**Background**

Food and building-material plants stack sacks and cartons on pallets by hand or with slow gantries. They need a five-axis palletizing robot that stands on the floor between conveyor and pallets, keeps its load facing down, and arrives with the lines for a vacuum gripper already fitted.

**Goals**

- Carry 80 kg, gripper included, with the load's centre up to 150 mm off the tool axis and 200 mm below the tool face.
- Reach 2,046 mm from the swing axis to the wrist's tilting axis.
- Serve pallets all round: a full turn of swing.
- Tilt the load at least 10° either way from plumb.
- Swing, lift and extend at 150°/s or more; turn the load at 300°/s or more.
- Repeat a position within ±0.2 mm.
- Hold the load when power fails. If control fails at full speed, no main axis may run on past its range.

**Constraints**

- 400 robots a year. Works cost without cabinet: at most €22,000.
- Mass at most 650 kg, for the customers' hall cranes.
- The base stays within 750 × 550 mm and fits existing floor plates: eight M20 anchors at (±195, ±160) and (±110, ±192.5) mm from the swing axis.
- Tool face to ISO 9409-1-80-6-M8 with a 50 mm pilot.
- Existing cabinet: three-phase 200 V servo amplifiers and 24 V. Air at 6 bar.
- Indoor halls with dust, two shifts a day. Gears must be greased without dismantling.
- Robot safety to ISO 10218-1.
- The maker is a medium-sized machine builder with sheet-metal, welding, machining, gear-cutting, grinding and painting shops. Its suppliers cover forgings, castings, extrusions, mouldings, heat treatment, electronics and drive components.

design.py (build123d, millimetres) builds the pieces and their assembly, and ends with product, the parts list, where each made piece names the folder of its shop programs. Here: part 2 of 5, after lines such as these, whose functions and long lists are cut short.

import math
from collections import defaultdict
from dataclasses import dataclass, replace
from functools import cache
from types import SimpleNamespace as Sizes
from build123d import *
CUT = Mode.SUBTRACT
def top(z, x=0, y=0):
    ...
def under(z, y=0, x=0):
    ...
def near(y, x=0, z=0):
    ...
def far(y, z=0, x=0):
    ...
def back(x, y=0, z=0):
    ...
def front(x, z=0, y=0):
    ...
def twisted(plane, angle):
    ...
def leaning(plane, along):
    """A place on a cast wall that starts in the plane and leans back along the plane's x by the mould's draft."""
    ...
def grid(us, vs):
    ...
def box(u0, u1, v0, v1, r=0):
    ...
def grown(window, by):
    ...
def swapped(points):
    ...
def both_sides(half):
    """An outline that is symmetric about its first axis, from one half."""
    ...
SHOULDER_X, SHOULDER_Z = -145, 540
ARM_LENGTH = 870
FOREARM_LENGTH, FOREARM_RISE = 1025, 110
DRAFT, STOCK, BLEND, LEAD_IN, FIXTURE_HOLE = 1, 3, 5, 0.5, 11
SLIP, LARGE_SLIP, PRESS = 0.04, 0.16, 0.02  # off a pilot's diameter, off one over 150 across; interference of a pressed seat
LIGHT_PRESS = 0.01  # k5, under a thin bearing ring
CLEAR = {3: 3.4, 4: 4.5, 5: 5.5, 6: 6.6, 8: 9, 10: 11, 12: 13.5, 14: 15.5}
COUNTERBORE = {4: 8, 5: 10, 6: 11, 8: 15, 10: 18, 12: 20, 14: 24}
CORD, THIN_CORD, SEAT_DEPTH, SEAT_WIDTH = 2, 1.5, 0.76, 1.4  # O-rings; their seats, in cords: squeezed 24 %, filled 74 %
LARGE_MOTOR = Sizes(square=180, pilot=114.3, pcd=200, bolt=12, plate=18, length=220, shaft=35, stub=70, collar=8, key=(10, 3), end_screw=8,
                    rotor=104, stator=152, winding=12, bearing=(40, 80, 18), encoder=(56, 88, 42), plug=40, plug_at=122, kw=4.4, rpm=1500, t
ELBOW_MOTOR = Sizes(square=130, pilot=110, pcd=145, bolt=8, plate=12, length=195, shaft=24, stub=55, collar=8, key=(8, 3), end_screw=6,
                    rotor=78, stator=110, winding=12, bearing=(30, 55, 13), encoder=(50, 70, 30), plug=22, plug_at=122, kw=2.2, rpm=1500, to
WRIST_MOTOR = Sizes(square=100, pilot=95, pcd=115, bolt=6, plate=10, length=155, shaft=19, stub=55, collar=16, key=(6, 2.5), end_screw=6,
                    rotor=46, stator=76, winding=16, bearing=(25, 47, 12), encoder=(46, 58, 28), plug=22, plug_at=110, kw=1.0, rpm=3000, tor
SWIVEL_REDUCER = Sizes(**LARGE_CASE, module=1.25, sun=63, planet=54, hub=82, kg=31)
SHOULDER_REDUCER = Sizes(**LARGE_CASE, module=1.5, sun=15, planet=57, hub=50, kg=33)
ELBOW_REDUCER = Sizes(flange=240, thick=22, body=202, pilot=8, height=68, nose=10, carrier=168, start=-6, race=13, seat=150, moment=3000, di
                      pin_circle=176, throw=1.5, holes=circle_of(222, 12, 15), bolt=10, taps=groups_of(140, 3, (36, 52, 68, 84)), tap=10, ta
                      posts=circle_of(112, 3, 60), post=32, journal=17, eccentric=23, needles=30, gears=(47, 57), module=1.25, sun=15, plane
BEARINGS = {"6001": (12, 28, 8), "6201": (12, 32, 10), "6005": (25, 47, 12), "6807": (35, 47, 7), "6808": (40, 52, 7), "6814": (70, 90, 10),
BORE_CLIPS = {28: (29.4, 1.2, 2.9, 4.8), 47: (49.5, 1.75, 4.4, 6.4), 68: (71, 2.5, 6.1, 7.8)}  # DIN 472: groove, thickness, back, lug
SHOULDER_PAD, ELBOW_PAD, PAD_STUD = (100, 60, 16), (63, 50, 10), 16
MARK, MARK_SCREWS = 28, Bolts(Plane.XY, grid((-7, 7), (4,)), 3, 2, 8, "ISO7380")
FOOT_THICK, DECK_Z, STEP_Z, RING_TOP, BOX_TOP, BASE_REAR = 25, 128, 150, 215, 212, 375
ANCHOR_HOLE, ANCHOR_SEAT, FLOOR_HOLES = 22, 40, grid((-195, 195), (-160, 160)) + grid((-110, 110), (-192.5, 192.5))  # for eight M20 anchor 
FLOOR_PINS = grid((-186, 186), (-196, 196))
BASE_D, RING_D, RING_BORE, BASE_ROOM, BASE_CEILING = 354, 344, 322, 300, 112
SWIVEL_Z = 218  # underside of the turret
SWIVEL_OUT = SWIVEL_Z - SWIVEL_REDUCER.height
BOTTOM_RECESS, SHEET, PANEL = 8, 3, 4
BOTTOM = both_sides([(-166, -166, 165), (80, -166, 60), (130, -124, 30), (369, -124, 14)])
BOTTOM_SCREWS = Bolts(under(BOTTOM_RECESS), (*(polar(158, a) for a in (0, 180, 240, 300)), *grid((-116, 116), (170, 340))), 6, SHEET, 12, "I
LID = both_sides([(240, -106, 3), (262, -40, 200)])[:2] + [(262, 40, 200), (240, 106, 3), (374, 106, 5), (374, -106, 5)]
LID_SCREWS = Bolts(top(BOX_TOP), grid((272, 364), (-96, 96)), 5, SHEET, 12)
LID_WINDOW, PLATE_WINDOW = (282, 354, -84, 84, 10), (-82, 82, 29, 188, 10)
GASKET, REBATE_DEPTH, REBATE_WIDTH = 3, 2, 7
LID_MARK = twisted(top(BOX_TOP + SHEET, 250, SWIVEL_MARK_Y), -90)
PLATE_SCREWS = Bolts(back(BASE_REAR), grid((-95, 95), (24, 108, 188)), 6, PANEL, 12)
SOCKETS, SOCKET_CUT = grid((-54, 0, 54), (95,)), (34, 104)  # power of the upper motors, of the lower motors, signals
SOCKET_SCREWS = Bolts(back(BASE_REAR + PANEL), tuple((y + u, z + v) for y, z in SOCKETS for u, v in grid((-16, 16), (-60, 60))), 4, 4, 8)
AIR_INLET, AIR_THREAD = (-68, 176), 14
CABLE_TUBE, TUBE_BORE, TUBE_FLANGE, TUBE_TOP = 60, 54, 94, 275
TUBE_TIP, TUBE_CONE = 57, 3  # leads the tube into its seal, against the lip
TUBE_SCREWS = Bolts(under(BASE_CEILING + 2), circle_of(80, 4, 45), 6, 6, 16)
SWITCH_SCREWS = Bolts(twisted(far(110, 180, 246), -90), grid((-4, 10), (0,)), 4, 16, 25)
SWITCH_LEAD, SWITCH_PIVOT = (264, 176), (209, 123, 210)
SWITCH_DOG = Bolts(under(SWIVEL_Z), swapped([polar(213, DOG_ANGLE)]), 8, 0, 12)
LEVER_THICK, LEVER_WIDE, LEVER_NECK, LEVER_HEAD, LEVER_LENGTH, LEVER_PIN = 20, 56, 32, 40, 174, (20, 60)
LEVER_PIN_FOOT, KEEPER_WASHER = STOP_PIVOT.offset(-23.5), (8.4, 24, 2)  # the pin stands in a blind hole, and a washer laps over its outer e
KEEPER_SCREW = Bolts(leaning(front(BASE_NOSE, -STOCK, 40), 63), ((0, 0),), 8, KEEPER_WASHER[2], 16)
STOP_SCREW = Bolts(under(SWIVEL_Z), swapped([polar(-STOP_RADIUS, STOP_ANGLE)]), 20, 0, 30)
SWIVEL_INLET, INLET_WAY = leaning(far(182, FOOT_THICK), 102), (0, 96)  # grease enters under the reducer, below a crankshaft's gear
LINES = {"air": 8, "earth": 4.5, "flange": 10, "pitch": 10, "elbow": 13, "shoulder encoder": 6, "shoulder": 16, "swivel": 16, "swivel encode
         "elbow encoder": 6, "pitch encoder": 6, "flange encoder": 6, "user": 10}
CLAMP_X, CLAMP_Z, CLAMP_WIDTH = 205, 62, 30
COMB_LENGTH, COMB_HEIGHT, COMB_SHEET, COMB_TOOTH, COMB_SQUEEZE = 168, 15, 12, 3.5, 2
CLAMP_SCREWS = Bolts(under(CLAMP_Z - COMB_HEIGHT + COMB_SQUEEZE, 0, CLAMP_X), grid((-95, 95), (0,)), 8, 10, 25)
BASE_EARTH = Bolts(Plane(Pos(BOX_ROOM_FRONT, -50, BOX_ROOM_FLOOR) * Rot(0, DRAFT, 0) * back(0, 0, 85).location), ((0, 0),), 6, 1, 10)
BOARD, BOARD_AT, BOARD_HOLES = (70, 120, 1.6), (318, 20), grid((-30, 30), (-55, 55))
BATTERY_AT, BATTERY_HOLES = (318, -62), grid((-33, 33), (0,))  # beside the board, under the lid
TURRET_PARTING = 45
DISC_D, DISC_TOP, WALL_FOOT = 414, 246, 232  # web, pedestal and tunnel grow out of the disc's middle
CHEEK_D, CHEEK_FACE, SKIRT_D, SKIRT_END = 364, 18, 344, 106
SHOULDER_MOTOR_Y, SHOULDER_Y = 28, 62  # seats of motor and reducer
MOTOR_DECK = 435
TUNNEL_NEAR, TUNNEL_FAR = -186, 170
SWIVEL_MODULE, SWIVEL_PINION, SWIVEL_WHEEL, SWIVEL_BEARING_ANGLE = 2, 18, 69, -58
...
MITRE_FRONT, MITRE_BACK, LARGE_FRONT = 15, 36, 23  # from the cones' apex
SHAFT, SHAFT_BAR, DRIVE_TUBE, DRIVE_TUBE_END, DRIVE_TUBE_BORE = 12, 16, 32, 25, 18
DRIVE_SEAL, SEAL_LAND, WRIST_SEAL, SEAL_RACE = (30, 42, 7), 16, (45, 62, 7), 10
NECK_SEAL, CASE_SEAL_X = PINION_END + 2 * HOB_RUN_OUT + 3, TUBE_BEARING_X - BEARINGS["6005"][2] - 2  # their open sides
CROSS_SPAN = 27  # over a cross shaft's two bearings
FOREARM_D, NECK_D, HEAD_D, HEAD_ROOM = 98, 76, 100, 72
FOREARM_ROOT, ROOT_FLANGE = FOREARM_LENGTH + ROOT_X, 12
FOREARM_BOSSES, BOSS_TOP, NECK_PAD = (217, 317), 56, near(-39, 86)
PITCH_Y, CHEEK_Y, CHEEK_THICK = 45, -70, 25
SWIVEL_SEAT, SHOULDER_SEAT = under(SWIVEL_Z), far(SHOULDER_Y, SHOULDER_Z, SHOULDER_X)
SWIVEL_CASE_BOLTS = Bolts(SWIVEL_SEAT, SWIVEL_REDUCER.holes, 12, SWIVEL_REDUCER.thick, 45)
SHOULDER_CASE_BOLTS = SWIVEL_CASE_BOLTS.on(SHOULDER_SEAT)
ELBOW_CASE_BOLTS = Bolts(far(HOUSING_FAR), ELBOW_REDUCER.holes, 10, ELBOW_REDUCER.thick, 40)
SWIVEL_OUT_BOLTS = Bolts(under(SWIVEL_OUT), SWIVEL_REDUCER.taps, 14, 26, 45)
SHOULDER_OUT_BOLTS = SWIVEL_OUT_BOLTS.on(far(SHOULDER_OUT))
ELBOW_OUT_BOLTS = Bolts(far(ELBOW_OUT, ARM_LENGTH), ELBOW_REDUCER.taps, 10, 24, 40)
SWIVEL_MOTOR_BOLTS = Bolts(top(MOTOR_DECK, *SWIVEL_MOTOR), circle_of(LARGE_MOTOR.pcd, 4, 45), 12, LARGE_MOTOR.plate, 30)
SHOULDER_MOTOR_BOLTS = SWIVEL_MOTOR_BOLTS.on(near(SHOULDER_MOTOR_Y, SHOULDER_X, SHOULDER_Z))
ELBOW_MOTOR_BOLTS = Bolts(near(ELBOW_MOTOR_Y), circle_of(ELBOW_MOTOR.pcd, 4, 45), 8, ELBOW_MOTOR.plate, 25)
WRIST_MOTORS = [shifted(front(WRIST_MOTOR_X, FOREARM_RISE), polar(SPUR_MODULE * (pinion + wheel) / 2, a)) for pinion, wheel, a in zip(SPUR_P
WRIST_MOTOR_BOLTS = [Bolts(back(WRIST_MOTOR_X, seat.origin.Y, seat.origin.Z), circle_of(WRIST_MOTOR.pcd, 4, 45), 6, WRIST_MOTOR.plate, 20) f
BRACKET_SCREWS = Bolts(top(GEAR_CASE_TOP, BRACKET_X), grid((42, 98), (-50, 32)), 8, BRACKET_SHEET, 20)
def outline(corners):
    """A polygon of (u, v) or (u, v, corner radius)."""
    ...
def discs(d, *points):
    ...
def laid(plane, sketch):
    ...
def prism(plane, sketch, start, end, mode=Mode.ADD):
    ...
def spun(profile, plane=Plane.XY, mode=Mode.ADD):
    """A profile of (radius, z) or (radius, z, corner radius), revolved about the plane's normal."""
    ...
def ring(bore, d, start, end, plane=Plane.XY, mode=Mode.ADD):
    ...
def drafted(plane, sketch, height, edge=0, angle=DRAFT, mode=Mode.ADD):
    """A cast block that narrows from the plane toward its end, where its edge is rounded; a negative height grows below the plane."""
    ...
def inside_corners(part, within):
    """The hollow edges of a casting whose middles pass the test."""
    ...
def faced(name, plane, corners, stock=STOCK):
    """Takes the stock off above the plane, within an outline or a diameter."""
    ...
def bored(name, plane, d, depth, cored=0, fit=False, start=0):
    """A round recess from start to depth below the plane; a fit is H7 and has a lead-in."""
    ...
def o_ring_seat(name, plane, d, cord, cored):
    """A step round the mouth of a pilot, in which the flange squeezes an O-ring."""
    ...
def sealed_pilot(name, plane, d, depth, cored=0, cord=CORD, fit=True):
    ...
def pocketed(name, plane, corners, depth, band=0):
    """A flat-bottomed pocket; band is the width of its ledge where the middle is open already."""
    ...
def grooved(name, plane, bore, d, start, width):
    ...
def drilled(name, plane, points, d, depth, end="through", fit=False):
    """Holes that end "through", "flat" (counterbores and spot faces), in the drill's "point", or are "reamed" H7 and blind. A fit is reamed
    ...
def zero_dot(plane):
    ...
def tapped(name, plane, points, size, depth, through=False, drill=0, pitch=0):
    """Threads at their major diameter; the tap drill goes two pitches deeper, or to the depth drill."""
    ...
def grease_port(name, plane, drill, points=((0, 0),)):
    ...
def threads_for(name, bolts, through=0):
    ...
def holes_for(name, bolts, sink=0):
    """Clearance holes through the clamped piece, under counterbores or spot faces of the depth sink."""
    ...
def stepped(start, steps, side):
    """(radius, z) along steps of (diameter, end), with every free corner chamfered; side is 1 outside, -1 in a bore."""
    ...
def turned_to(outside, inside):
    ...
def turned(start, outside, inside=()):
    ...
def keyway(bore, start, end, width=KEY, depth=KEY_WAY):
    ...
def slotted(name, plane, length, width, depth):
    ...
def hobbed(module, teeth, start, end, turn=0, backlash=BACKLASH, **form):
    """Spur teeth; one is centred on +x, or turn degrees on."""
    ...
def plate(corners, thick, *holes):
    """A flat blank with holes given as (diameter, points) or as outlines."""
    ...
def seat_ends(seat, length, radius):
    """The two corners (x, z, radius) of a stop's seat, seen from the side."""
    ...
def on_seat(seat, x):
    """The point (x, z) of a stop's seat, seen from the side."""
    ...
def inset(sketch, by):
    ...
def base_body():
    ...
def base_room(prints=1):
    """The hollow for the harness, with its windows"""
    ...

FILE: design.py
def make_base():
    with BuildPart() as base:
        add(base_body())
        add(base_room(), mode=CUT)
        faced("feet", under(0), box(-230, 230, -230, BASE_REAR + 2))
        pocketed("bottom plate recess", under(0), swapped(BOTTOM), BOTTOM_RECESS, band=45)
        threads_for("bottom plate", BOTTOM_SCREWS)
        drilled("carrier bolt seats", under(BASE_CEILING), SWIVEL_OUT_BOLTS.points, COUNTERBORE[14], 2, "flat")
        bored("cable tube seat", under(BASE_CEILING), TUBE_FLANGE + 4, 2)
        o_ring_seat("cable tube", TUBE_SCREWS.plane, CABLE_TUBE + 1, CORD, cored=CABLE_TUBE + 1)
        threads_for("cable tube", TUBE_SCREWS)
        faced("ring", top(RING_TOP), RING_D + 2)
        faced("lid seat", top(BOX_TOP), box(205, BASE_REAR + 8, -116, 116))
        bored("reducer well", top(SWIVEL_OUT + 9), 280, STOCK)
        bored("carrier pilot", top(SWIVEL_OUT + 6), SWIVEL_REDUCER.carrier, 6, fit=True)
        bored("cable tube pilot", top(SWIVEL_OUT), CABLE_TUBE + 1, SWIVEL_OUT - BASE_CEILING, fit=True)
        drilled("carrier bolts", top(SWIVEL_OUT), swapped(SWIVEL_OUT_BOLTS.points), CLEAR[14], SWIVEL_OUT_BOLTS.grip)
        drilled("anchor holes", top(FOOT_THICK), FLOOR_HOLES, ANCHOR_HOLE, FOOT_THICK)
        drilled("anchor seats", top(FOOT_THICK), FLOOR_HOLES, ANCHOR_SEAT, 1.5, "flat")
        drilled("floor dowels", top(FOOT_THICK), FLOOR_PINS, 12, FOOT_THICK)
        threads_for("lid", LID_SCREWS)
        drilled("mark reliefs", LID_MARK.offset(-SHEET), MARK_SCREWS.points, CLEAR[4], 5, "point")  # for the tips of the zero mark's screws
        pocketed("lid rebate", LID_SCREWS.plane, grown(LID_WINDOW, REBATE_WIDTH), REBATE_DEPTH, band=REBATE_WIDTH)
        faced("socket plate seat", PLATE_SCREWS.plane, box(-106, 106, 8, 209))
        pocketed("socket plate rebate", PLATE_SCREWS.plane, grown(PLATE_WINDOW, REBATE_WIDTH), REBATE_DEPTH, band=REBATE_WIDTH)
        threads_for("socket plate", PLATE_SCREWS)
        pocketed("switch pad", top(BOX_TOP), box(204, 284, 110, 130, 6.5), 48)
        drilled("switch lead", far(110), swapped([SWITCH_LEAD]), 6, 26)
        threads_for("switch", SWITCH_SCREWS)
        threads_for("earth", BASE_EARTH)
        threads_for("harness clamp", CLAMP_SCREWS)
        grease_port("grease inlet", SWIVEL_INLET, 16)
        drilled("grease way", SWIVEL_INLET, ((0, 0),), 8.5, 92, "point")
        drilled("grease way", top(SWIVEL_OUT), (INLET_WAY,), 7, 14, "point")
        drilled("stop lever pin", LEVER_PIN_FOOT.offset(LEVER_PIN[1] + 6), ((0, 0),), LEVER_PIN[0], LEVER_PIN[1] + 6, "point", fit=True)
        threads_for("keeper", KEEPER_SCREW, 17)
    return base.part


def make_stop_lever():
    """It tapers from the deck to its neck, so that it bends along that whole length"""
    wide, neck, head = LEVER_WIDE / 2, LEVER_NECK / 2, LEVER_HEAD / 2
    with BuildPart() as lever:
        plate(swapped(both_sides([(-24, wide, 24), (96, wide), (LEVER_LENGTH - 20, neck, 20), (LEVER_LENGTH, head, 3)])), LEVER_THICK)
        drilled("pivot", top(LEVER_THICK), ((0, 0),), LEVER_PIN[0] + 0.5, LEVER_THICK)
    return lever.part


def comb_notches():
    """Where each line of the harness lies across its clamp."""
    widths = [d + COMB_TOOTH for d in LINES.values()]
    return {name: sum(widths[:k]) + widths[k] / 2 - sum(widths) / 2 for k, name in enumerate(LINES)}


def make_harness_comb():
    with BuildPart() as comb:
        plate(box(-COMB_LENGTH / 2, COMB_LENGTH / 2, 0, COMB_HEIGHT), COMB_SHEET, *((LINES[name], ((y, 0),)) for name, y in comb_notches().items()))
    return comb.part


def make_clamp_bar():
    with BuildPart() as bar:
        plate(box(-105, 105, -CLAMP_WIDTH / 2, CLAMP_WIDTH / 2, 5), CLAMP_SCREWS.grip)
        drilled("screw holes", top(CLAMP_SCREWS.grip), CLAMP_SCREWS.points, CLEAR[8], CLAMP_SCREWS.grip)
    return bar.part


def gasket_edges(window):
    return grown(window, REBATE_WIDTH - 0.5), grown(window, 0.5)


def gasket(window):
    outer, inner = gasket_edges(window)
    plate(outer, GASKET, inner)


def make_lid_gasket():
    with BuildPart() as foam:
        gasket(LID_WINDOW)
    return foam.part


def make_socket_gasket():
    with BuildPart() as foam:
        gasket(PLATE_WINDOW)
    return foam.part


def make_bottom_plate():
    with BuildPart() as cover:
        plate(inset(outline(swapped(BOTTOM)), 1), SHEET, (CLEAR[6], BOTTOM_SCREWS.points))
        tapped("board posts", top(SHEET, *BOARD_AT[::-1]), swapped(BOARD_HOLES), 3, SHEET, through=True)
        tapped("battery holder", top(SHEET, *BATTERY_AT[::-1]), swapped(BATTERY_HOLES), 3, SHEET, through=True)
    return cover.part


def make_box_lid():
    with BuildPart() as lid:
        plate(LID, SHEET, (CLEAR[5], LID_SCREWS.points))
        threads_for("zero mark", MARK_SCREWS.on(LID_MARK.offset(-BOX_TOP)), through=SHEET)
    return lid.part


def make_socket_plate():
    wide, high = SOCKET_CUT
    with BuildPart() as panel:
        plate(box(-104, 104, 12, 206, 5), PANEL, (CLEAR[6], PLATE_SCREWS.points), (AIR_THREAD + 0.5, (AIR_INLET,)),
              *(box(y - wide / 2, y + wide / 2, z - high / 2, z + high / 2, 2) for y, z in SOCKETS))
        tapped("sockets", top(PANEL), SOCKET_SCREWS.points, 4, PANEL, through=True)
    return panel.part


def make_cable_tube():
    """Keeps the harness off the swivel's gearing"""
    with BuildPart() as tube:
        length = TUBE_TOP - TUBE_SCREWS.plane.origin.Z
        bore = [*stepped(-length, [(TUBE_BORE, 0)], -1)[:2], (TUBE_BORE / 2, TUBE_SCREWS.grip, 6)]
        outside = stepped(-length, [(CABLE_TUBE, -24), (CABLE_TUBE + 1 - SLIP, 0), (TUBE_FLANGE, TUBE_SCREWS.grip)], 1)[2:]
        turned_to([(TUBE_TIP / 2, -length), (CABLE_TUBE / 2, TUBE_CONE - length), *outside], bore)
        holes_for("flange", TUBE_SCREWS.on(Plane.XY))
    return tube.part


# ================================================================ turret
TURRET_LUG = [(-259, 660), (-256, 756, 16), (-214, 755, 10), (-192, 700)]
SHOULDER_DOT = twisted(top(730, SHOULDER_X + SHOULDER_MARK.origin.X, TURRET_PARTING), 90)


@cache
def turret_body():
    parting, (mark, _, mark_top) = near(TURRET_PARTING), SHOULDER_DOT.origin

    def between(sketch, y_near, y_far, edge=0):
        for y in (y_near, y_far):
            if y != TURRET_PARTING:
                drafted(parting, sketch, TURRET_PARTING - y, edge)

    with BuildPart() as body:
        with BuildSketch(mode=Mode.PRIVATE) as disc:
            Circle(DISC_D / 2)
            add(outline([(-216, TURRET_PARTING), (-213, -80, 120), (-166, -152, 14), (0, -152), (150, -112), (222, -112, 10), (225, TURRET_PARTING),
                         (223.5, 112, 10), (150, 112), (0, 152), (-166, 152, 14), (-215, 85, 100)]))
        prism(Plane.XY, disc.sketch, SWIVEL_Z - 10, DISC_TOP)
        prism(back(-240), outline([(-220, SWIVEL_Z - 1.8), (TURRET_PARTING, SWIVEL_Z - 5.8), (220, SWIVEL_Z - 2.8), (220, DISC_TOP - 4), (TURRET_PARTING, DISC_TOP), tuple(DISC_FACE.from_local_coords((0, -220)))[1:]]),
              0, 480, Mode.INTERSECT)
        spun([(0, 236), (172, 236), (156, 262, 12), (0, 272)])  # dome over the swivel's bolts and gears
        between(outline([(-178, WALL_FOOT, 8), (-168, 300, 60), (-180, 345, 60), (-235, 400, 8), (54, 425, 8), (60, WALL_FOOT, 8)]), -2, 70, 5)  # web under the cheek
        between(discs(CHEEK_D, (SHOULDER_X, SHOULDER_Z)), CHEEK_FACE, 76, 4)
        between(discs(SKIRT_D, (SHOULDER_X, SHOULDER_Z)), TURRET_PARTING, SKIRT_END, 3)
        between(outline(box(-10, 158, 400, 630, 8)), CHEEK_FACE + 2, 70, 5)  # column behind the swivel motor
        between(outline([(140, 545, 6), (200, 592, 10), (200, EYES[1][2] + STOCK, 6), (140, EYES[1][2] + STOCK, 6)]), 23, 67, 3)
        between(outline(box(-325, -272, 518, EYES[0][2] + STOCK, 7)), -48, TURRET_PARTING, 3)
        with BuildSketch(mode=Mode.PRIVATE) as rim:  # stiffening rim under the front eye
            add(discs(CHEEK_D - 4, (SHOULDER_X, SHOULDER_Z)))
            add(discs(CHEEK_D - 50, (SHOULDER_X, SHOULDER_Z)), mode=CUT)
            add(outline(box(-340, -195, 340, 530)), mode=Mode.INTERSECT)
            fillet(rim.vertices(), 7)
        between(rim.sketch, -14, TURRET_PARTING, 4)
        between(outline(box(GREASE_BLOCK[0] - 22, GREASE_BLOCK[0] + 22, 700, GREASE_BLOCK[2] + STOCK, 4)), CHEEK_FACE + 1, 54, 2)
        between(outline(TURRET_LUG), TURRET_PARTING, 66, 2)
        between(outline([(-62, WALL_FOOT), (144, WALL_FOOT), (144, MOTOR_DECK - 1, 8), (-62, MOTOR_DECK - 1, 12)]), -152, TURRET_PARTING, 6)  # motor pedestal
        between(outline(box(-50, 141, 395, MOTOR_DECK + 6, 8)), -168, TURRET_PARTING, 3)
        between(outline([(44, WALL_FOOT), (203, WALL_FOOT), (203, 380, 14), (147, 436, 14), (44, 436, 10)]), -110, 110)  # harness tunnel
        between(outline([(45, 258, 10), (202, 258, 10), (202, 379, 14), (146, 435, 14), (45, 435, 10)]), TUNNEL_NEAR - STOCK, TUNNEL_FAR + STOCK)
        drafted(near(-150), discs(76, (-8, 340)), 8, 3, 5)  # round pad on the pedestal
        drafted(near(-4), discs(252, (SHOULDER_X, SHOULDER_Z)), -4 - SHOULDER_MOTOR_Y + STOCK, 3, 2, CUT)
        drafted(far(SKIRT_END, SHOULDER_Z, SHOULDER_X), discs(325), SHOULDER_Y + STOCK - SKIRT_END, mode=CUT)
        drafted(SHOULDER_SEAT.offset(STOCK), discs(SHOULDER_REDUCER.body - 2 * STOCK), -SHOULDER_REDUCER.pilot - 1, angle=3, mode=CUT)
        fillet(inside_corners(body.part, lambda p: abs(p.Y - 76) < 0.01 and p.Z > 300 and p.X < 40), BLEND)  # skirt
        fillet(inside_corners(body.part, lambda p: p.Z > 716 or p.Z > 550 and p.X > 140), BLEND)  # grease block and rear eye
        drafted(near(STOP_FAR), outline([(-240, 200), (-186, 200), (-152, 252), (-240, 252)]), STOP_FAR - SKIRT_END, mode=CUT)  # clears the arm over the front pad's stroke
        seat = SHOULDER_PAD[0] + 12
        drafted(near(FRONT_SEAT.origin.Y), outline([*seat_ends(FRONT_SEAT, seat, 5), (-142, 227, 5), (-16, 227, 5), (-16, 272, 20)]), FRONT_SEAT.origin.Y - STOP_FAR, 2)  # the stops' blocks
        ends = seat_ends(REAR_SEAT, seat, 6)
        between(outline([*ends, *((x, STOP_SHELF, 6) for x, _, _ in ends[::-1])]), TURRET_PARTING, STOP_FAR, 2)
        x, y, z = SWIVEL_OUTLET.origin
        between(outline(box(x - 15, x + 15, z - 15, z + 15, 8)), TURRET_PARTING, y, 2)  # boss of the grease outlet
        between(outline(box(mark - 9, mark + 9, 706, mark_top, 3)), TURRET_PARTING, SKIRT_END - 3, 2)  # lug for the zero dot
        with BuildSketch(mode=Mode.PRIVATE) as rebate:
            add(outline(box(-340, CHEEK_REBATE[1], 580, 740)))
            add(outline(box(CHEEK_REBATE[2], 60, 632, 740)))
            add(discs(CHEEK_REBATE[0], (SHOULDER_X, SHOULDER_Z)), mode=CUT)
            fillet(rebate.vertices(), 6)
        drafted(near(CHEEK_FACE - 1), rebate.sketch, -15, 4, 3, CUT)
    return body.part


def turret_room(prints=1):
    """Harness chamber, and the pinion's well that passes through it"""
    with BuildPart() as room:
        prism(near(0), outline([(60, 280, 10), (186, 280, 10), (186, 370, 10), (142, 410, 10), (60, 410, 10)]), -TUNNEL_FAR + 16, -TUNNEL_NEAR - 22)
        prism(near(0), outline(box(-46, 90, CHAMBER_FLOOR, 410, 10)), -42, 138)
        prism(Plane.XY, discs(80, SWIVEL_MOTOR), 270, 420, CUT)
        prism(near(0), outline([(74, 286, 10), (176, 286, 10), (176, 362, 10), (134, 406, 10), (74, 406, 10)]), 150, -TUNNEL_NEAR + STOCK + prints)
        prism(far(0, *OUTLET), discs(HARNESS_WINDOW), 140, TUNNEL_FAR + STOCK + prints)
    with BuildPart() as well:
        prism(Plane.XY, discs(58, SWIVEL_MOTOR), SWIVEL_Z - 7 - prints, MOTOR_DECK + 6 + prints)
    return [room.part, well.part]

def make_turret():
    rv, pinion = SWIVEL_REDUCER, under(SWIVEL_Z, *SWIVEL_MOTOR[::-1])
    with BuildPart() as turret:
        add(turret_body())
        add(turret_room(), mode=CUT)
        faced("underside", SWIVEL_SEAT, box(-210, 210, -228, 228), 6)
        sealed_pilot("swivel case", SWIVEL_SEAT, rv.body, rv.pilot + 0.5)
        bored("gear room", SWIVEL_SEAT, 150, GEAR_ROOF - SWIVEL_Z, start=rv.pilot + 0.5)
        roof, (_, outside, width) = under(GEAR_ROOF), BEARINGS["6814"]
        bored("wheel bearing seat", roof, outside, width + 0.3, fit=True)
        bored("inner ring relief", roof, outside - 6, SEAL_Z - GEAR_ROOF, start=width + 0.3)
        bored("tube seal seat", roof, TUBE_SEAL[1], GUIDE_Z + GUIDE_FLANGE - GEAR_ROOF, fit=True, start=SEAL_Z - GEAR_ROOF)
        bored("guide hole", under(GUIDE_Z), GUIDE_NECK + 0.5, CHAMBER_FLOOR + 1 - GUIDE_Z, start=GUIDE_FLANGE)
        way = PINION_SHOULDER - SWIVEL_Z - BEARINGS["6909"][2] - 9
        bored("pinion bearing way", pinion, BEARINGS["6909"][1] + 2, way, cored=58, start=rv.pilot + 0.5)
        bored("pinion bearing seat", pinion, BEARINGS["6909"][1] - PRESS, PINION_SHOULDER - SWIVEL_Z, cored=58, fit=True, start=way)
        grooved("circlip groove", pinion, BEARINGS["6909"][1], BORE_CLIPS[68][0], PINION_SHOULDER - SWIVEL_Z - BEARINGS["6909"][2] - 2.65, 2.65)
        threads_for("swivel case", SWIVEL_CASE_BOLTS)
        threads_for("switch dog", SWITCH_DOG)
        threads_for("stop screw", STOP_SCREW)
        bored("shoulder case seat", SHOULDER_SEAT.offset(STOCK), 320, STOCK, cored=260)
        bored("shoulder case floor", SHOULDER_SEAT, 260, rv.pilot + 0.5, start=rv.pilot - 2)
        sealed_pilot("shoulder case", SHOULDER_SEAT, rv.body, rv.pilot + 0.5, cored=260)
        threads_for("shoulder case", SHOULDER_CASE_BOLTS)
        faced("outlet seat", far(TUNNEL_FAR), box(260, STOP_SHELF + 1, 42, 205))
        threads_for("harness outlet", OUTLET_SCREWS)
        bored("shoulder motor seat", SHOULDER_MOTOR_BOLTS.plane.offset(STOCK), 242, STOCK)
        sealed_pilot("shoulder motor", SHOULDER_MOTOR_BOLTS.plane, LARGE_MOTOR.pilot, 6)
        bored("shoulder shaft hole", SHOULDER_MOTOR_BOLTS.plane, 60, SHOULDER_Y - SHOULDER_MOTOR_Y - rv.pilot, start=6)
        threads_for("shoulder motor", SHOULDER_MOTOR_BOLTS)
        grease_port("shoulder vent", SHOULDER_MOTOR_BOLTS.plane, SHOULDER_Y - SHOULDER_MOTOR_Y - rv.pilot, (CHEEK_PLUG,))
        tapped("spare thread", SHOULDER_MOTOR_BOLTS.plane, (CHEEK_HOLE,), 8, 12)
        faced("side plate seat", near(TUNNEL_NEAR), box(42, 205, 255, 440))
        threads_for("side plate", SIDE_PLATE_SCREWS)
        bored("motor lead hole", MOTOR_LEADS, GROMMET_HOLE, LEADS_WALL + 1)
        drilled("transport lug", far(66), LUG_HOLES, FIXTURE_HOLE, 21)
        drilled("transport screw seat", near(TURRET_PARTING), swapped(LUG_HOLES[1:]), COUNTERBORE[10], 1.5, "flat")
        pocketed("swivel motor seat", top(MOTOR_DECK + 7), box(-86, 176, -240, CHEEK_FACE - 1, 32), 7)
        sealed_pilot("swivel motor", SWIVEL_MOTOR_BOLTS.plane, LARGE_MOTOR.pilot, 6, cored=58)
        threads_for("swivel motor", SWIVEL_MOTOR_BOLTS)
        for x, y, z in EYES:
            bored("eye seat", top(z + STOCK + 1, x, y), 42, STOCK + 1)
            tapped("eye", top(z, x, y), ((0, 0),), 20, 34)
        faced("grease block", top(GREASE_BLOCK[2], *GREASE_BLOCK[:2]), box(-24, 24, -15, 24))
        grease_port("shoulder grease inlet", top(GREASE_BLOCK[2], GREASE_BLOCK[0], 38), 102)
        drilled("shoulder grease way", SHOULDER_SEAT.offset(-rv.pilot - 0.5), ((125, GREASE_BLOCK[0] - SHOULDER_X),), 6, 15, "flat")
        for seat in SHOULDER_STOPS:
            tapped("stop pad", seat, ((0, 0),), SHOULDER_PAD[2], PAD_STUD + 3)
        threads_for("zero mark", MARK_SCREWS.on(TURRET_MARK))
        zero_dot(leaning(SHOULDER_DOT, 52))
        tapped("saddles", DISC_FACE, SADDLE_HOLES, 6, 10)
        tapped("saddles", SWIVEL_NIPPLE, ((-16, -2),), 6, 10)
        drilled("disc holes", SWIVEL_SEAT.offset(6), swapped(DISC_HOLES), FIXTURE_HOLE, DISC_TOP - SWIVEL_Z + 7)
        grease_port("swivel grease nipple", SWIVEL_NIPPLE, 41)
        grease_port("swivel grease outlet", SWIVEL_OUTLET, 98)
    return turret.part


def make_side_plate():
    with BuildPart() as cover:
        add(side_plate_body())
        faced("joint face", under(0), box(258, 440, 44, 204))
        holes_for("screws", SIDE_PLATE_SCREWS.on(Plane.XY))
        drilled("screw seats", top(SIDE_PLATE_SCREWS.grip + 2), SIDE_PLATE_SCREWS.points, 15, 2, "flat")
        faced("pads", top(PAD_TOP), box(62, 184, 278, 356))
        tapped("pads", top(PAD_TOP), SIDE_PLATE_PADS, 10, 13)
    return cover.part


def side_plate_body():
    with BuildPart() as body:
        drafted(top(-STOCK), outline(SIDE_PLATE), SIDE_PLATE_SCREWS.grip + 2 + STOCK, angle=3)
        drafted(top(0), outline(SIDE_PLATE_FACE), SIDE_PLATE_THICK, 3, 3)
        for x in sorted({p[0] for p in SIDE_PLATE_PADS}):
            drafted(top(SIDE_PLATE_THICK - 3), outline(box(x - 14, x + 14, 283, 351, 12)), PAD_TOP - SIDE_PLATE_THICK + 3 + STOCK, angle=8)
        drafted(top(SIDE_PLATE_THICK - 1), outline([(62, 380, 2), (74, 368, 2), (152, 368, 2), (164, 380, 2), (152, 392, 2), (74, 392, 2)]), 2.5, angle=10)  # direction arrow
    return body.part


def make_harness_cover():
    """Carries a grommet where the harness passes a casting's wall"""
    with BuildPart() as cover:
        plate(box(-51, 51, -51, 51, 9), SHEET, (CLEAR[6], OUTLET_SCREWS.points), (GROMMET_HOLE, ((0, 0),)))
    return cover.part


def make_harness_guide():
    """A bell mouth over the cable tube. It turns with the turret, so the harness bends over it without rubbing"""
    with BuildPart() as guide:
        bore = [*stepped(0, [(TUBE_BORE - 1, GUIDE_HEIGHT)], -1)[:2], ((TUBE_BORE - 1) / 2, GUIDE_HEIGHT, 7)]
        turned_to(stepped(0, [(TUBE_SEAL[1] + 4 * PRESS, GUIDE_FLANGE), (GUIDE_NECK, GUIDE_HEIGHT)], 1), bore)
    return guide.part


def make_swivel_pinion():
    """Keyed on the motor's shaft and drawn up by an axial screw; it slides out of its bearing with the motor"""
    seat, _, width = BEARINGS["6909"]
    shoulder, face, motor = PINION_SHOULDER - PINION_FOOT, WHEEL_FACE + 3, LARGE_MOTOR
    with BuildPart() as pinion:
        web = [(CLEAR[8] / 2, PINION_FLOOR - PINION_WEB), (CLEAR[8] / 2, PINION_FLOOR), (motor.shaft / 2, PINION_FLOOR)]
        turned_to(stepped(0, [(SWIVEL_MODULE * (SWIVEL_PINION + 2), face), (30, shoulder - width), (seat, shoulder), (51, PINION_TOP)], 1),
                  [*stepped(0, [(COUNTERBORE[8], PINION_FLOOR)], -1)[:2], (COUNTERBORE[8] / 2, PINION_FLOOR - PINION_WEB), *web, *stepped(0, [(motor.shaft, PINION_TOP)], -1)[2:]])
        hobbed(SWIVEL_MODULE, SWIVEL_PINION, 0, face)
        keyway(motor.shaft, PINION_FLOOR + 4, PINION_TOP, motor.key[0], motor.key[1] + 0.3)
    return pinion.part


def make_swivel_wheel():
    """Its teeth lie between two bearings: one on its hub, in the turret, and one under the reducer's centre gear"""
    (hub, _, width), shoulder = BEARINGS["6814"], GEAR_ROOF - WHEEL_Z
    with BuildPart() as wheel:
        turned(0, [(SWIVEL_MODULE * (SWIVEL_WHEEL + 2), WHEEL_FACE), (hub + 6, shoulder), (hub + LIGHT_PRESS, shoulder + width)], [(WHEEL_BORE, 6), (TUBE_WAY, shoulder + width)])
        hobbed(SWIVEL_MODULE, SWIVEL_WHEEL, 0, WHEEL_FACE)
        holes_for("screws", WHEEL_SCREWS.on(Plane.XY), sink=WHEEL_FACE - WHEEL_SCREWS.grip)
    return wheel.part


# ================================================================ lower arm
ARM_PLATES = [("cover", ARM_COVER_SCREWS, ARM_COVER), *(("zero mark", MARK_SCREWS.on(plane), (MARK, MARK)) for plane in ARM_MARKS)]


def lower_arm_body():
    parting = near(ARM_PARTING)
    with BuildPart() as body:
        beam = outline([(ARM_FRONT, 0, 40), (ARM_BACK, 0, 40), (ARM_BACK, ARM_LENGTH, 40), (-122, ARM_LENGTH, 40), (ARM_FRONT, 720, 400)])
        drafted(parting, beam, ARM_PARTING - ARM_NEAR, 12)
        drafted(parting, beam, ARM_PARTING - ARM_FAR, 24)
        r = SHOULDER_HUB / 2
        spun([(0, ARM_NEAR - 1), (r - 1, ARM_NEAR - 1, 4), (r, ARM_PARTING), (r - 2, 150, 40), (128, ARM_FAR + 1 + STOCK), (0, ARM_FAR + 1 + STOCK)], far(0))
        r = ELBOW_HUB / 2
        spun([(0, ARM_NEAR - 1), (r - 1, ARM_NEAR - 1, 4), (r, ARM_PARTING), (r - 2, 170, 40), (102, ARM_FAR + 1 + STOCK), (0, ARM_FAR + 1 + STOCK)], far(0, ARM_LENGTH))
        drafted(near(ARM_NEAR + 12), outline([(-144, 190, 5), (-138, 220, 8), (-88, 232, 8), (-76, 194, 5)]), 40, 3, 2)  # stop lug
        fillet(inside_corners(body.part, lambda p: 180 < p.Z < 240), BLEND)
        for y in (ARM_NEAR + 8, ARM_FAR - 22):
            drafted(parting, outline(box(ARM_FRONT - ARM_STRIKER, ARM_FRONT + 8, 156, 196, 5)), ARM_PARTING - y, 2)
        for _, bolts, (wide, long) in ARM_PLATES:
            drafted(bolts.plane.offset(-3), outline(box(-wide / 2 - 2, wide / 2 + 2, -long / 2 - 2, long / 2 + 2, 6)), 3 + STOCK, angle=5)
        for z in ARM_PORTS:
            drafted(far(ARM_FAR - 2, z, ARM_MIDDLE), outline(box(-54, 54, -54, 54, 12)), 3 + STOCK, angle=5)
        # dishes for the bolt heads, and wells for the reducers
        drafted(far(ARM_FAR + 5), discs(238), SHOULDER_OUT + SHOULDER_OUT_BOLTS.grip + 2 - ARM_FAR - 5, 4, 3, CUT)
        drafted(far(ARM_FAR + 5, ARM_LENGTH), discs(182), ELBOW_OUT + ELBOW_OUT_BOLTS.grip + 2 - ARM_FAR - 5, 5, 3, CUT)
        drafted(far(ARM_FAR), discs(30, *swapped(ARM_HOLES[:2])), 152 - ARM_FAR, 2, 2, CUT)  # seats of the fixture's screws
        drafted(near(ARM_NEAR - 2), discs(280), ARM_NEAR - 2 - SHOULDER_OUT + 7 + STOCK, 0, 2, CUT)
        drafted(near(ARM_NEAR - 2, 0, ARM_LENGTH), discs(250), -33, 2, 2, CUT)
        drafted(near(ARM_NEAR, 0, ARM_LENGTH), discs(214), ARM_NEAR - ELBOW_OUT + 7 + STOCK, 0, 2, CUT)
    return body.part


def lower_arm_room(prints=1):
    with BuildPart() as room:
        prism(Plane.XY, outline(box(ARM_FRONT + ARM_WALL, ARM_BACK - ARM_WALL, ARM_NEAR + ARM_WALL, ARM_FAR - ARM_WALL, 16)), 90, 765)
        for z, hub in ((0, 150), (ARM_LENGTH, 138)):
            ring(0, 2 * hub, ARM_NEAR, ARM_FAR, far(0, z), CUT)
        prism(near(0), outline([(ARM_FRONT + ARM_WALL - 1, 700), (ARM_FRONT + ARM_WALL + 12, 780), (ARM_FRONT, 780)]), -ARM_FAR, -ARM_NEAR, CUT)
        for wall, way, z in ((ARM_FRONT, 1, FRONT_LEVER), (ARM_BACK, -1, REAR_LEVER)):  # thicker where the arm meets the shoulder's pads
            prism(near(0), outline([(wall, z - 100), (wall + way * ANVIL, z - 60), (wall + way * ANVIL, z + 60), (wall, z + 100)]), -ARM_FAR, -ARM_NEAR, CUT)
        prism(near(0), discs(26, *ARM_HOLES), -ARM_FAR, -ARM_NEAR, CUT)
        wide, long = ARM_COVER
        drafted(ARM_COVER_SCREWS.plane.offset(-17), outline(box(16 - wide / 2, wide / 2 - 16, 16 - long / 2, long / 2 - 16, 14)), 17 + STOCK + prints)
        for z in ARM_PORTS:
            drafted(far(ARM_FAR - 14, z, ARM_MIDDLE), discs(HARNESS_WINDOW), 15 + STOCK + prints)
    return room.part


def make_lower_arm():
    with BuildPart() as arm:
        add(lower_arm_body())
        add(lower_arm_room(), mode=CUT)
        drilled("fixture holes", near(ARM_NEAR - 1), ARM_HOLES, FIXTURE_HOLE, ARM_FAR - ARM_NEAR + 1)
        for name, rv, bolts, ports in (("shoulder", SHOULDER_REDUCER, SHOULDER_OUT_BOLTS, ((0, 0),)), ("elbow", ELBOW_REDUCER, ELBOW_OUT_BOLTS, (ELBOW_GREASE,))):
            _, y, z = bolts.plane.origin
            bored(name + " well", near(y - 7 - STOCK, 0, z), rv.body + 5, STOCK)
            bored(name + " carrier pilot", near(y - 7, 0, z), rv.carrier, 7, fit=True)
            faced(name + " hub", far(ARM_FAR + 1, z), rv.carrier + 42)
            holes_for(name + " bolts", bolts, sink=2)
            drilled(name + " plug seat", bolts.plane.offset(bolts.grip + 2), ports, 18, 2, "flat")
            grease_port(name + " grease ports", bolts.plane.offset(bolts.grip), bolts.grip + 1, ports)
        drilled("holder seat", LOOP_SEAT.offset(2), ((0, 0),), 18, 2, "flat")
        tapped("harness holder", LOOP_SEAT, ((0, 0),), 8, 12)
        for name, bolts, (wide, long) in ARM_PLATES:
            faced(name + " seat", bolts.plane, box(-wide / 2 - 3, wide / 2 + 3, -long / 2 - 3, long / 2 + 3))
            threads_for(name, bolts, through=ARM_WALL + 3)
        for z in ARM_PORTS:
            faced("harness cover seat", far(ARM_FAR + 1, z, ARM_MIDDLE), box(-55, 55, -55, 55))
            threads_for("harness cover", OUTLET_SCREWS.on(far(ARM_FAR + 1, z, ARM_MIDDLE)), through=ARM_WALL + 1)
        tapped("lug", near(ARM_NEAR - 28), ARM_LUG_HOLES, 4, 8)
        threads_for("earth", ARM_EARTH.on(-ARM_EARTH.plane.offset(-ARM_WALL)), through=ARM_WALL)
    return arm.part


def make_arm_cover():
    wide, long = ARM_COVER
    with BuildPart() as cover:
        plate(box(-wide / 2, wide / 2, -long / 2, long / 2, 5), ARM_COVER_SCREWS.grip, (CLEAR[5], ARM_COVER_SCREWS.points))
    return cover.part


def make_zero_mark():
    half = MARK / 2
    with BuildPart() as mark:
        plate([(-half, -half, 1), (-3, -half), (0, 6 - half), (3, -half), (half, -half, 1), (half, half, 1), (-half, half, 1)], MARK_SCREWS.grip, (CLEAR[3], MARK_SCREWS.points))
    return mark.part


# ================================================================ elbow housing
def housing_outline():
    with BuildSketch(mode=Mode.PRIVATE) as side:
        Circle(BULGE_D / 2)
        add(outline(box(-100, 104, -150, 0)), mode=Mode.INTERSECT)
        add(outline([(HOUSING_FRONT - 6, HOUSING_TOP), (HOUSING_REAR + 6, HOUSING_TOP), (HOUSING_REAR + 6, HOUSING_STEP), (60, HOUSING_STEP), (-60, -108),
                     (-125, -108), (BLOCK_FRONT - 6, -82), (BLOCK_FRONT - 6, 8), (HOUSING_FRONT - 6, 8)]))
        fillet([v for v in side.vertices() if v.Y < -50], 14)
    return side.sketch


def elbow_housing_body():
    parting = near(HOUSING_PARTING)
    with BuildPart() as body:
        drafted(parting, housing_outline(), HOUSING_PARTING - HOUSING_NEAR, 5)
        drafted(parting, housing_outline(), HOUSING_PARTING - HOUSING_FAR + 1)
        # The stop's block is flush with the roof and the rear frame, and runs out forward as a buttress
        roof = [(HOUSING_REAR + 6, HOUSING_TOP), (HOUSING_FRONT - 6, HOUSING_TOP)]
        drafted(parting, outline([*roof, (HOUSING_FRONT - 6, 70), (60, 70), (HOUSING_REAR + 6, 110)]), HOUSING_PARTING - HOUSING_FAR - 2)
        drafted(parting, outline([*roof, (HOUSING_FRONT - 6, 200), (10, 141, 60), (*on_seat(OPEN_SEAT, 74), 20), on_seat(OPEN_SEAT, HOUSING_REAR + 6)]), HOUSING_PARTING - PAD_FAR)
        prism(Plane.XY, outline([(-100, HOUSING_FAR + 12), (10, HOUSING_FAR + 12, 60), (78, PAD_FAR + 1), (-100, PAD_FAR + 1)]), FOREARM_RISE, HOUSING_TOP, CUT)
        fillet(inside_corners(body.part, lambda p: abs(p.Y - HOUSING_FAR - 2) < 0.01 and p.Z > 130), 2 * BLEND)
        drafted(parting, outline([(BLOCK_FRONT - 5.5, -30), (BLOCK_FRONT - 5.5, 41, 18), (-70, 41), (-70, -30)]), HOUSING_PARTING - HOUSING_NEAR, 5)
        drafted(far(ELBOW_MOTOR_Y - 2), discs(248), HOUSING_FAR + STOCK - ELBOW_MOTOR_Y + 2)
        drafted(near(HOUSING_NEAR + 2), inset(side_cover_outline(), 3), 3 + STOCK, angle=5)
        drafted(near(HOUSING_NEAR + 2), outline([(-170, -62, 3), (-158, -76, 3), (-146, -62, 3), (-146, 14, 3), (-158, 28, 3), (-170, 14, 3)]), 4, angle=10)  # direction arrow
        for x in (-50, 108):
            drafted(near(HOUSING_NEAR + 2, x, 207), outline(box(-18, 18, -9, 9, 4)), 3 + STOCK, 2, 8)  # pads for cable saddles
    return body.part


def elbow_housing_room(prints=1):
    with BuildPart() as room:
        with BuildSketch(mode=Mode.PRIVATE) as side:
            Circle(BULGE_D / 2 - 13)
            add(outline(box(-100, 91, -150, 0)), mode=Mode.INTERSECT)
            add(outline([(WRIST_MOTOR_X + 2, 236, 6), (HOUSING_REAR - 18, 236, 6), (HOUSING_REAR - 18, -3, 6), (60, -3), (-60, -95), (-122, -95, 10),
                         (BLOCK_FRONT + 12, -73, 10), (BLOCK_FRONT + 12, -5, 6), (WRIST_MOTOR_X + 2, -5)]))
        prism(near(0), side.sketch, HOUSING_WALL - HOUSING_FAR, -HOUSING_NEAR - HOUSING_WALL - 1)
        with BuildSketch(mode=Mode.PRIVATE) as web:  # carries motor and reducer
            Circle(119)
            add(outline(box(116, 130, -60, 60)), mode=CUT)
        prism(far(0), web.sketch, ELBOW_MOTOR_Y - 2, HOUSING_FAR, CUT)
        drafted(far(ELBOW_MOTOR_Y - 4), discs(ELBOW_MOTOR.pilot - 8), HOUSING_FAR + STOCK + prints - ELBOW_MOTOR_Y + 4)
        prism(near(0), outline([(-69, 72, 20), (84, 72, 20), (84, -82, 20), (0, -116, 60), (-108, -84, 14), (-108, -8, 10), (-69, -8)]), 140, -HOUSING_NEAR + 1 + STOCK + prints)
        prism(back(HOUSING_REAR), outline(box(-140, HOUSING_FAR - HOUSING_WALL, 8, 232, 24)), -25, 6 + prints)
        haunch = [(ELBOW_MOTOR_Y - 2, -4), (ELBOW_MOTOR_Y - 2, 116, 3), (HOUSING_FAR - HOUSING_WALL, 127, 30), (HOUSING_FAR - HOUSING_WALL, 150), (HOUSING_FAR, 150), (HOUSING_FAR, -4)]
        prism(back(0), outline(haunch), 0, HOUSING_REAR + 6 + prints, CUT)  # under the flange motor; it ties the stop's block to the web
        drafted(far(HOUSING_FAR - 20, *HOUSING_PORT), discs(PORT_HOLE - 6), PAD_FAR + prints - HOUSING_FAR + 20)
    return room.part


def make_elbow_housing():
    rv, seat = ELBOW_REDUCER, far(HOUSING_FAR)
    with BuildPart() as housing:
        add(elbow_housing_body())
        add(elbow_housing_room(), mode=CUT)
        bored("reducer seat", seat.offset(STOCK), 250, STOCK, cored=98)
        sealed_pilot("case", seat, rv.body, rv.pilot + 0.5, cored=98)
        bored("elbow motor pilot", seat, ELBOW_MOTOR.pilot, HOUSING_FAR - ELBOW_MOTOR_Y + 2, cored=98, fit=True, start=rv.pilot + 0.5)
        threads_for("elbow case", ELBOW_CASE_BOLTS)
        tapped("elbow motor", seat.offset(-rv.pilot - 0.5), ELBOW_MOTOR_BOLTS.points, 8, HOUSING_FAR - ELBOW_MOTOR_Y - rv.pilot + 1.5, through=True)
        bored("harness port", PORT_MOUTH, PORT_HOLE, PAD_FAR - HOUSING_FAR + HOUSING_WALL + 1, cored=PORT_HOLE - 10)
        grooved("grommet groove", PORT_MOUTH, PORT_HOLE, PORT_HOLE + 4, PORT_WALL, 3.5)
        grease_port("grease outlet", ELBOW_OUTLET, 71)
        faced("side cover seat", SIDE_COVER_SCREWS.plane, box(-138, 114, -142, 94))
        pocketed("elbow motor seat", near(ELBOW_MOTOR_Y - 2), box(-68.5, 68.5, -68.5, 68.5, 32), 2)
        o_ring_seat("elbow motor", ELBOW_MOTOR_BOLTS.plane, ELBOW_MOTOR.pilot, CORD, cored=ELBOW_MOTOR.pilot)
        threads_for("side cover", SIDE_COVER_SCREWS)
        faced("rear box seat", back(HOUSING_REAR), box(-168, PAD_FAR + 2, -18, 250), 6)
        threads_for("rear box", REAR_SCREWS)
        faced("socket face", front(BLOCK_FRONT), box(-88, 44, -168, 106), 6)
        pocketed("gear case seat", front(HOUSING_FRONT - 6), [(9, -123, 10.5), (9, 75, 10.5), (92, 75), (92, 130, 10.5), (262, 130, 10.5), (262, -180, 10.5), (43, -180, 10.5), (43, -123)], 6)
        wall = WRIST_MOTOR_X - HOUSING_FRONT
        for motor, bolts in zip(WRIST_MOTORS, WRIST_MOTOR_BOLTS):
            pocketed("wrist motor seat", bolts.plane.offset(2), box(-55.5, 55.5, -55.5, 55.5, 32), 2)
            bored("pinion way", motor.offset(wall), PINION_WAY, wall + 2)
            sealed_pilot("wrist motor", bolts.plane, WRIST_MOTOR.pilot, 5, cored=PINION_WAY, cord=THIN_CORD, fit="plain")  # the lead-in is on the motor's spigot
            tapped("wrist motor", motor.offset(wall), bolts.points, 6, wall + 2, through=True)
        bored("shaft bearing seat", front(HOUSING_FRONT, FOREARM_RISE), BEARINGS["6001"][1], 10, fit=True)  # blind, so no grease reaches the motors; the bearing floats
        threads_for("gear case", GEAR_CASE_BOLTS)
        drilled("gear case dowels", front(HOUSING_FRONT), GEAR_CASE_DOWELS, 8, 10, "reamed")
        drilled("user socket", USER_SCREWS.plane, ((0, 0),), 24, 12)
        threads_for("user socket", USER_SCREWS)
        tapped("air outlet", front(BLOCK_FRONT), (AIR_OUTLET,), AIR_THREAD, 12, through=True, pitch=1)
        drilled("roof screw seat", ROOF_SEAT.offset(2), ((0, 0),), 13, 2, "flat")
        for bolts in BLANKING_SCREWS:
            threads_for("spare threads", bolts, through=16)
        tapped("stop pad", OPEN_STOP, ((0, 0),), ELBOW_PAD[2], PAD_STUD + 3)
        zero_dot(under(-136.5, HOUSING_FAR - 8, ELBOW_MARK.origin.X))
    return housing.part


def side_cover_outline():
    with BuildSketch(mode=Mode.PRIVATE) as side:
        Circle(BULGE_D / 2 - 2)
        add(outline(box(-100, 103, -150, 0)), mode=Mode.INTERSECT)
        add(outline([(-83, 90, 8), (110, 90, 8), (110, -12, 6), (60, -12), (-60, -105), (-132, -105, 8), (-132, 37, 8), (-83, 37)]))
    return side.sketch


def make_side_cover():
    with BuildPart() as cover:
        plate(side_cover_outline(), SIDE_COVER_SCREWS.grip, (CLEAR[5], SIDE_COVER_SCREWS.points))
    return cover.part


def rear_box_form(start, less):
    """The rear box, or what lies by less inside it; z runs rearward from the joint face."""
    shoulder, end = 67, REAR_END - HOUSING_REAR

    def section(z, inward, radius):
        y0, y1, z0, z1 = HOUSING_NEAR + inward, HOUSING_FAR - 1 - inward, HOUSING_STEP + inward, HOUSING_TOP - inward
        return laid(top(z), outline([(y0, z0, radius), (y1, z0 + 4, radius), (y1, z1 - 4, radius), (y0, z1, radius)]))[0]

    y0, y1, z0, z1 = -94 + less / 2, 62 - less / 2, 22 + less / 2, 186 - less / 2
    with BuildPart(mode=Mode.PRIVATE) as form:
        loft([section(start, less, 12 - less), section(shoulder - less / 2, less + 1.5, 18 - less),
              laid(top(end - less), outline([(y0, z0, 22), (y1, z0 + 2.3, 22), (y1, z1 - 2.3, 22), (y0, z1, 22)]))[0]], ruled=True)
        fillet([e for e in form.edges() if e.bounding_box().size.Z < 0.01 and e.center().Z > 0], 11 - less)
    return form.part


def rear_box_body():
    end = REAR_END - HOUSING_REAR
    with BuildPart() as body:
        add(rear_box_form(-STOCK, 0))
        for y, z in REAR_SCREWS.points:
            drafted(top(end), corner_recess(y, z, 10), REAR_SCREWS.grip + 2 - end, mode=CUT)
    return body.part


def rear_box_room():
    end = REAR_END - HOUSING_REAR
    with BuildPart() as room:
        add(rear_box_form(-STOCK, REAR_WALL))
        for y, z in REAR_SCREWS.points:
            drafted(top(end), corner_recess(y, z, 10.5 + REAR_WALL), -end - 6, mode=CUT)
    return room.part


def corner_recess(y, z, reach):
    """From reach inside a corner screw of the rear box, out past the corner."""
    u, v = math.copysign(1, y), math.copysign(1, z - FOREARM_RISE)
    return outline(box(y - u * reach, y + u * 40, z - v * reach, z + v * 40, reach - 1))


def make_rear_box():
    with BuildPart() as cover:
        add(rear_box_body())
        add(rear_box_room(), mode=CUT)
        faced("joint face", under(0), box(-18, 250, -168, 106))
        drilled("screws", under(0), swapped(REAR_SCREWS.points), CLEAR[5], REAR_SCREWS.grip + 2)
        drilled("screw seats", top(REAR_SCREWS.grip + 2), REAR_SCREWS.points, 11, 2, "flat")
    return cover.part

# ================================================================ gear case and forearm root
def gear_case_body():
    rear = HOUSING_FRONT + STOCK
    with BuildPart() as body:
        drafted(back(rear), outline(GEAR_CASE), GEAR_CASE_FRONT - rear, 10)
        spun([(0, -rear), (95.5, -rear), (92.5, 252), (91.5, 253), (91, -COLLAR_X + STOCK), (0, -COLLAR_X + STOCK)], front(0, FOREARM_RISE))
        drafted(back(rear), outline([(88, SHELF_Z - 20), (96, SHELF_Z - 20), (96, SHELF_Z, 12), (PAD_FAR + 4, SHELF_Z, 4), (PAD_FAR + 4, SHELF_Z + 20, 8), (88, SHELF_Z + 62)]), -110, 2)  # the stop's shelf
    return body.part


def gear_case_room(prints=1):
    rear, axis = back(HOUSING_FRONT + STOCK), front(0, FOREARM_RISE)
    gears = outline([(-109, 46, 14), (48, 46, 12), (60, 104, 12), (74, 122, 12), (74, 212, 16), (-109, 212, 14)])
    with BuildPart() as room:
        drafted(rear, gears, GEAR_CASE_FRONT + 14 - rear.origin.X, 6)
        drafted(rear, gears, prints)
        spun([(0, -BOSS_X - STOCK), (34, -BOSS_X - STOCK), (36, 226, 6), (50, 226), (50, 230), (0, 230)], axis, CUT)  # boss of the drive tube's bearing
        spun([(0, 100), (16.5, 100), (15.5, prints + STOCK - COLLAR_X), (0, prints + STOCK - COLLAR_X)], axis)
    return room.part


def make_gear_case():
    collar, boss = COLLAR_BOLTS.plane, back(BOSS_X, 0, FOREARM_RISE)
    _, outside, width = BEARINGS["6005"]
    with BuildPart() as case:
        add(gear_case_body())
        add(gear_case_room(), mode=CUT)
        faced("joint face", back(HOUSING_FRONT), box(-122, PAD_FAR + 6, 11, 248))
        pocketed("relief for the elbow reducer", back(HOUSING_FRONT), box(72, 112, 0, 99, 10.5), 41)
        pocketed("underside", back(HOUSING_FRONT), box(-135, 112, -14, 14, 10.5), 56)
        bored("boss face", boss.offset(STOCK), 76, STOCK)
        bored("tube bearing seat", boss, outside, BOSS_X - TUBE_BEARING_X + width, fit=True)
        grooved("circlip groove", boss, outside, BORE_CLIPS[outside][0], BOSS_X - TUBE_BEARING_X - 1.85, 1.85)
        bored("seal seat", boss, DRIVE_SEAL[1], BOSS_X - CASE_SEAL_X + DRIVE_SEAL[2], fit=True, start=BOSS_X - TUBE_BEARING_X + width)
        drilled("dowel hole", back(HOUSING_FRONT), swapped([HOLE_DOWEL]), 8, 11, "reamed")
        slotted("dowel slot", DOWEL_SLOT, 10, 8, 11)
        drilled("bolts", back(HOUSING_FRONT), swapped(GEAR_CASE_BOLTS.points), CLEAR[10], GEAR_CASE_BOLTS.grip)
        faced("collar seat", collar, COLLAR_FLANGE + 2)
        bored("collar pilot", collar, COLLAR_PILOT, 6, fit=True)
        drilled("tube way", collar.offset(-6), ((0, 0),), DRIVE_TUBE + 5, CASE_SEAL_X - DRIVE_SEAL[2] - COLLAR_X - 5, "flat")
        threads_for("collar", COLLAR_BOLTS)
        drilled("collar dowel", collar, ROOT_DOWEL, 8, 10, "reamed")
        deep = HOUSING_FRONT - GEAR_CASE_FRONT
        drilled("bolt wells", front(GEAR_CASE_FRONT), GEAR_CASE_BOLTS.points, COUNTERBORE[10], deep - GEAR_CASE_BOLTS.grip, "flat")
        faced("bracket seat", top(GEAR_CASE_TOP), box(GEAR_CASE_FRONT, HOUSING_FRONT + 4, -122, 99), 4)
        threads_for("bracket", BRACKET_SCREWS)
        tapped("stop pad", FOLDED_STOP, ((0, 0),), ELBOW_PAD[2], PAD_STUD + 3)
        grease_port("grease inlet", GEAR_GREASE[0], 26)
        grease_port("grease outlet", GEAR_GREASE[1], 50)
        tapped("spare threads", near(-92, -261, FOREARM_RISE), grid((-4, 4), (-9, 9)), 4, 4)
    return case.part


def make_root_collar():
    """Its z runs forward from the gear case."""
    length = COLLAR_X - SPACER_X
    with BuildPart() as collar:
        turned(-5, [(COLLAR_PILOT - SLIP, 0), (COLLAR_FLANGE, COLLAR_BOLTS.grip), (COLLAR_D - 1, length)], [(COLLAR_BORE, length - 6), (COLLAR_PILOT, length)])
        drilled("flange bolts", under(0), swapped(COLLAR_BOLTS.points), CLEAR[10], COLLAR_BOLTS.grip)
        drilled("rear dowel", under(0), swapped(ROOT_DOWEL), 8, 11, "reamed")
        threads_for("forearm", ROOT_BOLTS.on(top(length)))
        drilled("front dowel", top(length), ROOT_DOWEL, 8, 10, "reamed")
    return collar.part


def make_root_spacer():
    length = SPACER_X - ROOT_X
    with BuildPart() as spacer:
        turned(-5, [(COLLAR_PILOT - SLIP, 0), (COLLAR_D + 2, length), (COLLAR_PILOT - SLIP, length + 5)], [(COLLAR_BORE, length + 5)])
        drilled("bolts", top(length), ROOT_BOLTS.points, CLEAR[8], length)
        drilled("front dowel", top(length), ROOT_DOWEL, 8, 10, "reamed")
        drilled("rear dowel", under(0), swapped(ROOT_DOWEL), 8, 11, "reamed")
        tapped("spare threads", near(-COLLAR_D / 2 - 1, 0, 14), grid((-9, 9), (-4, 4)), 4, 6)
        faced("flat", back(COLLAR_D / 2), box(-14, 14, 0, length), 1)
        threads_for("block", BLOCK_SCREWS)
    return spacer.part


def make_spacer_block():
    wide, long = SPACER_BLOCK
    with BuildPart() as block:
        plate(box(-wide / 2, wide / 2, -long / 2, long / 2, 2), BLOCK_SCREWS.grip, (CLEAR[4], BLOCK_SCREWS.points))
    return block.part


# ================================================================ forearm
def forearm_flutes(reach=90):
    """The four hollows between the root's ribs, in which the bolt heads sit."""
    with BuildPart() as flutes:
        with BuildSketch(mode=Mode.PRIVATE) as quarter:
            add(outline([(8, 8), (reach, 8 + reach / 7), (reach, reach), (8 + reach / 7, reach)]))
            Circle(FOREARM_D / 2 + 2, mode=CUT)
            fillet(quarter.vertices().sort_by_distance((0, 0, 0))[:2], 8)
        for angle in range(0, 360, 90):
            prism(back(0), quarter.sketch.moved(Rot(0, 0, angle)), 470, FOREARM_ROOT - ROOT_FLANGE)
    return flutes.part


def forearm_body():
    flange = FOREARM_ROOT - ROOT_FLANGE
    with BuildPart() as body:
        waist = [(NECK_D / 2, 38), (NECK_D / 2 - 2, 46, 12), (NECK_D / 2 - 2, 54, 12), (NECK_D / 2, 66)]  # clears the wrist at the ends of its range
        spun([(0, 10), (NECK_D / 2, 10), *waist, (NECK_D / 2, 122, 120), (FOREARM_D / 2, 190, 120), (FOREARM_D / 2, 476, 150), (73, flange), (COLLAR_D / 2, flange + 0.5),
              (COLLAR_D / 2, FOREARM_ROOT + STOCK), (0, FOREARM_ROOT + STOCK)], back(0))
        add(forearm_flutes(), mode=CUT)
        spun([(0, CHEEK_Y - 3.5), (26, CHEEK_Y - 2.5), (27, -44), (HEAD_D / 2, -42, 5), (HEAD_D / 2, 26, 4), (71, 28, 3), (71, PITCH_Y + STOCK), (0, PITCH_Y + STOCK)], far(0))
        for x in FOREARM_BOSSES:
            drafted(top(40, x), discs(30), BOSS_TOP + STOCK - 40, angle=12)
        for half in (18, -18):
            drafted(Plane(NECK_PAD.origin), outline(box(-15, 15, -STOCK, 10, 3)), half, 1.5)
    return body.part


def forearm_room(prints=1):
    with BuildPart() as room:
        end = FOREARM_ROOT + 4 + prints
        spun([(0, -HEAD_D / 2 - prints), (21, -HEAD_D / 2 - prints), (21, -20), (33.5, -20), (33.5, 31, 5), (23, 41), (23, 44), (26.5, 46.5, 2), (21, 52), (21, 66), (18.5, 69), (18.5, 98), (31, 112, 10), (31, 124), (41, 194), (41, end), (0, end)], back(0))
        spun([(0, -34.5), (HEAD_ROOM / 2, -34.5, 2), (HEAD_ROOM / 2, PITCH_Y + 4 + prints), (0, PITCH_Y + 4 + prints)], far(0))
        for x in FOREARM_BOSSES:  # the bosses go on inside, so their threads are blind
            drafted(top(42, x), discs(28), -10, angle=20, mode=CUT)
    return room.part


def cross_shaft_seat(plane):
    """Bore, shoulder and circlip groove for a cross shaft's pair of bearings."""
    outside, depth = BEARINGS["6001"][1], -CHEEK_Y - MITRE_BACK
    drilled("cross shaft way", plane, ((0, 0),), 25, depth + 4)
    bored("cross shaft seat", plane, outside, depth, cored=25, fit=True)
    grooved("circlip groove", plane, outside, BORE_CLIPS[outside][0], depth - CROSS_SPAN - 1.3, 1.3)
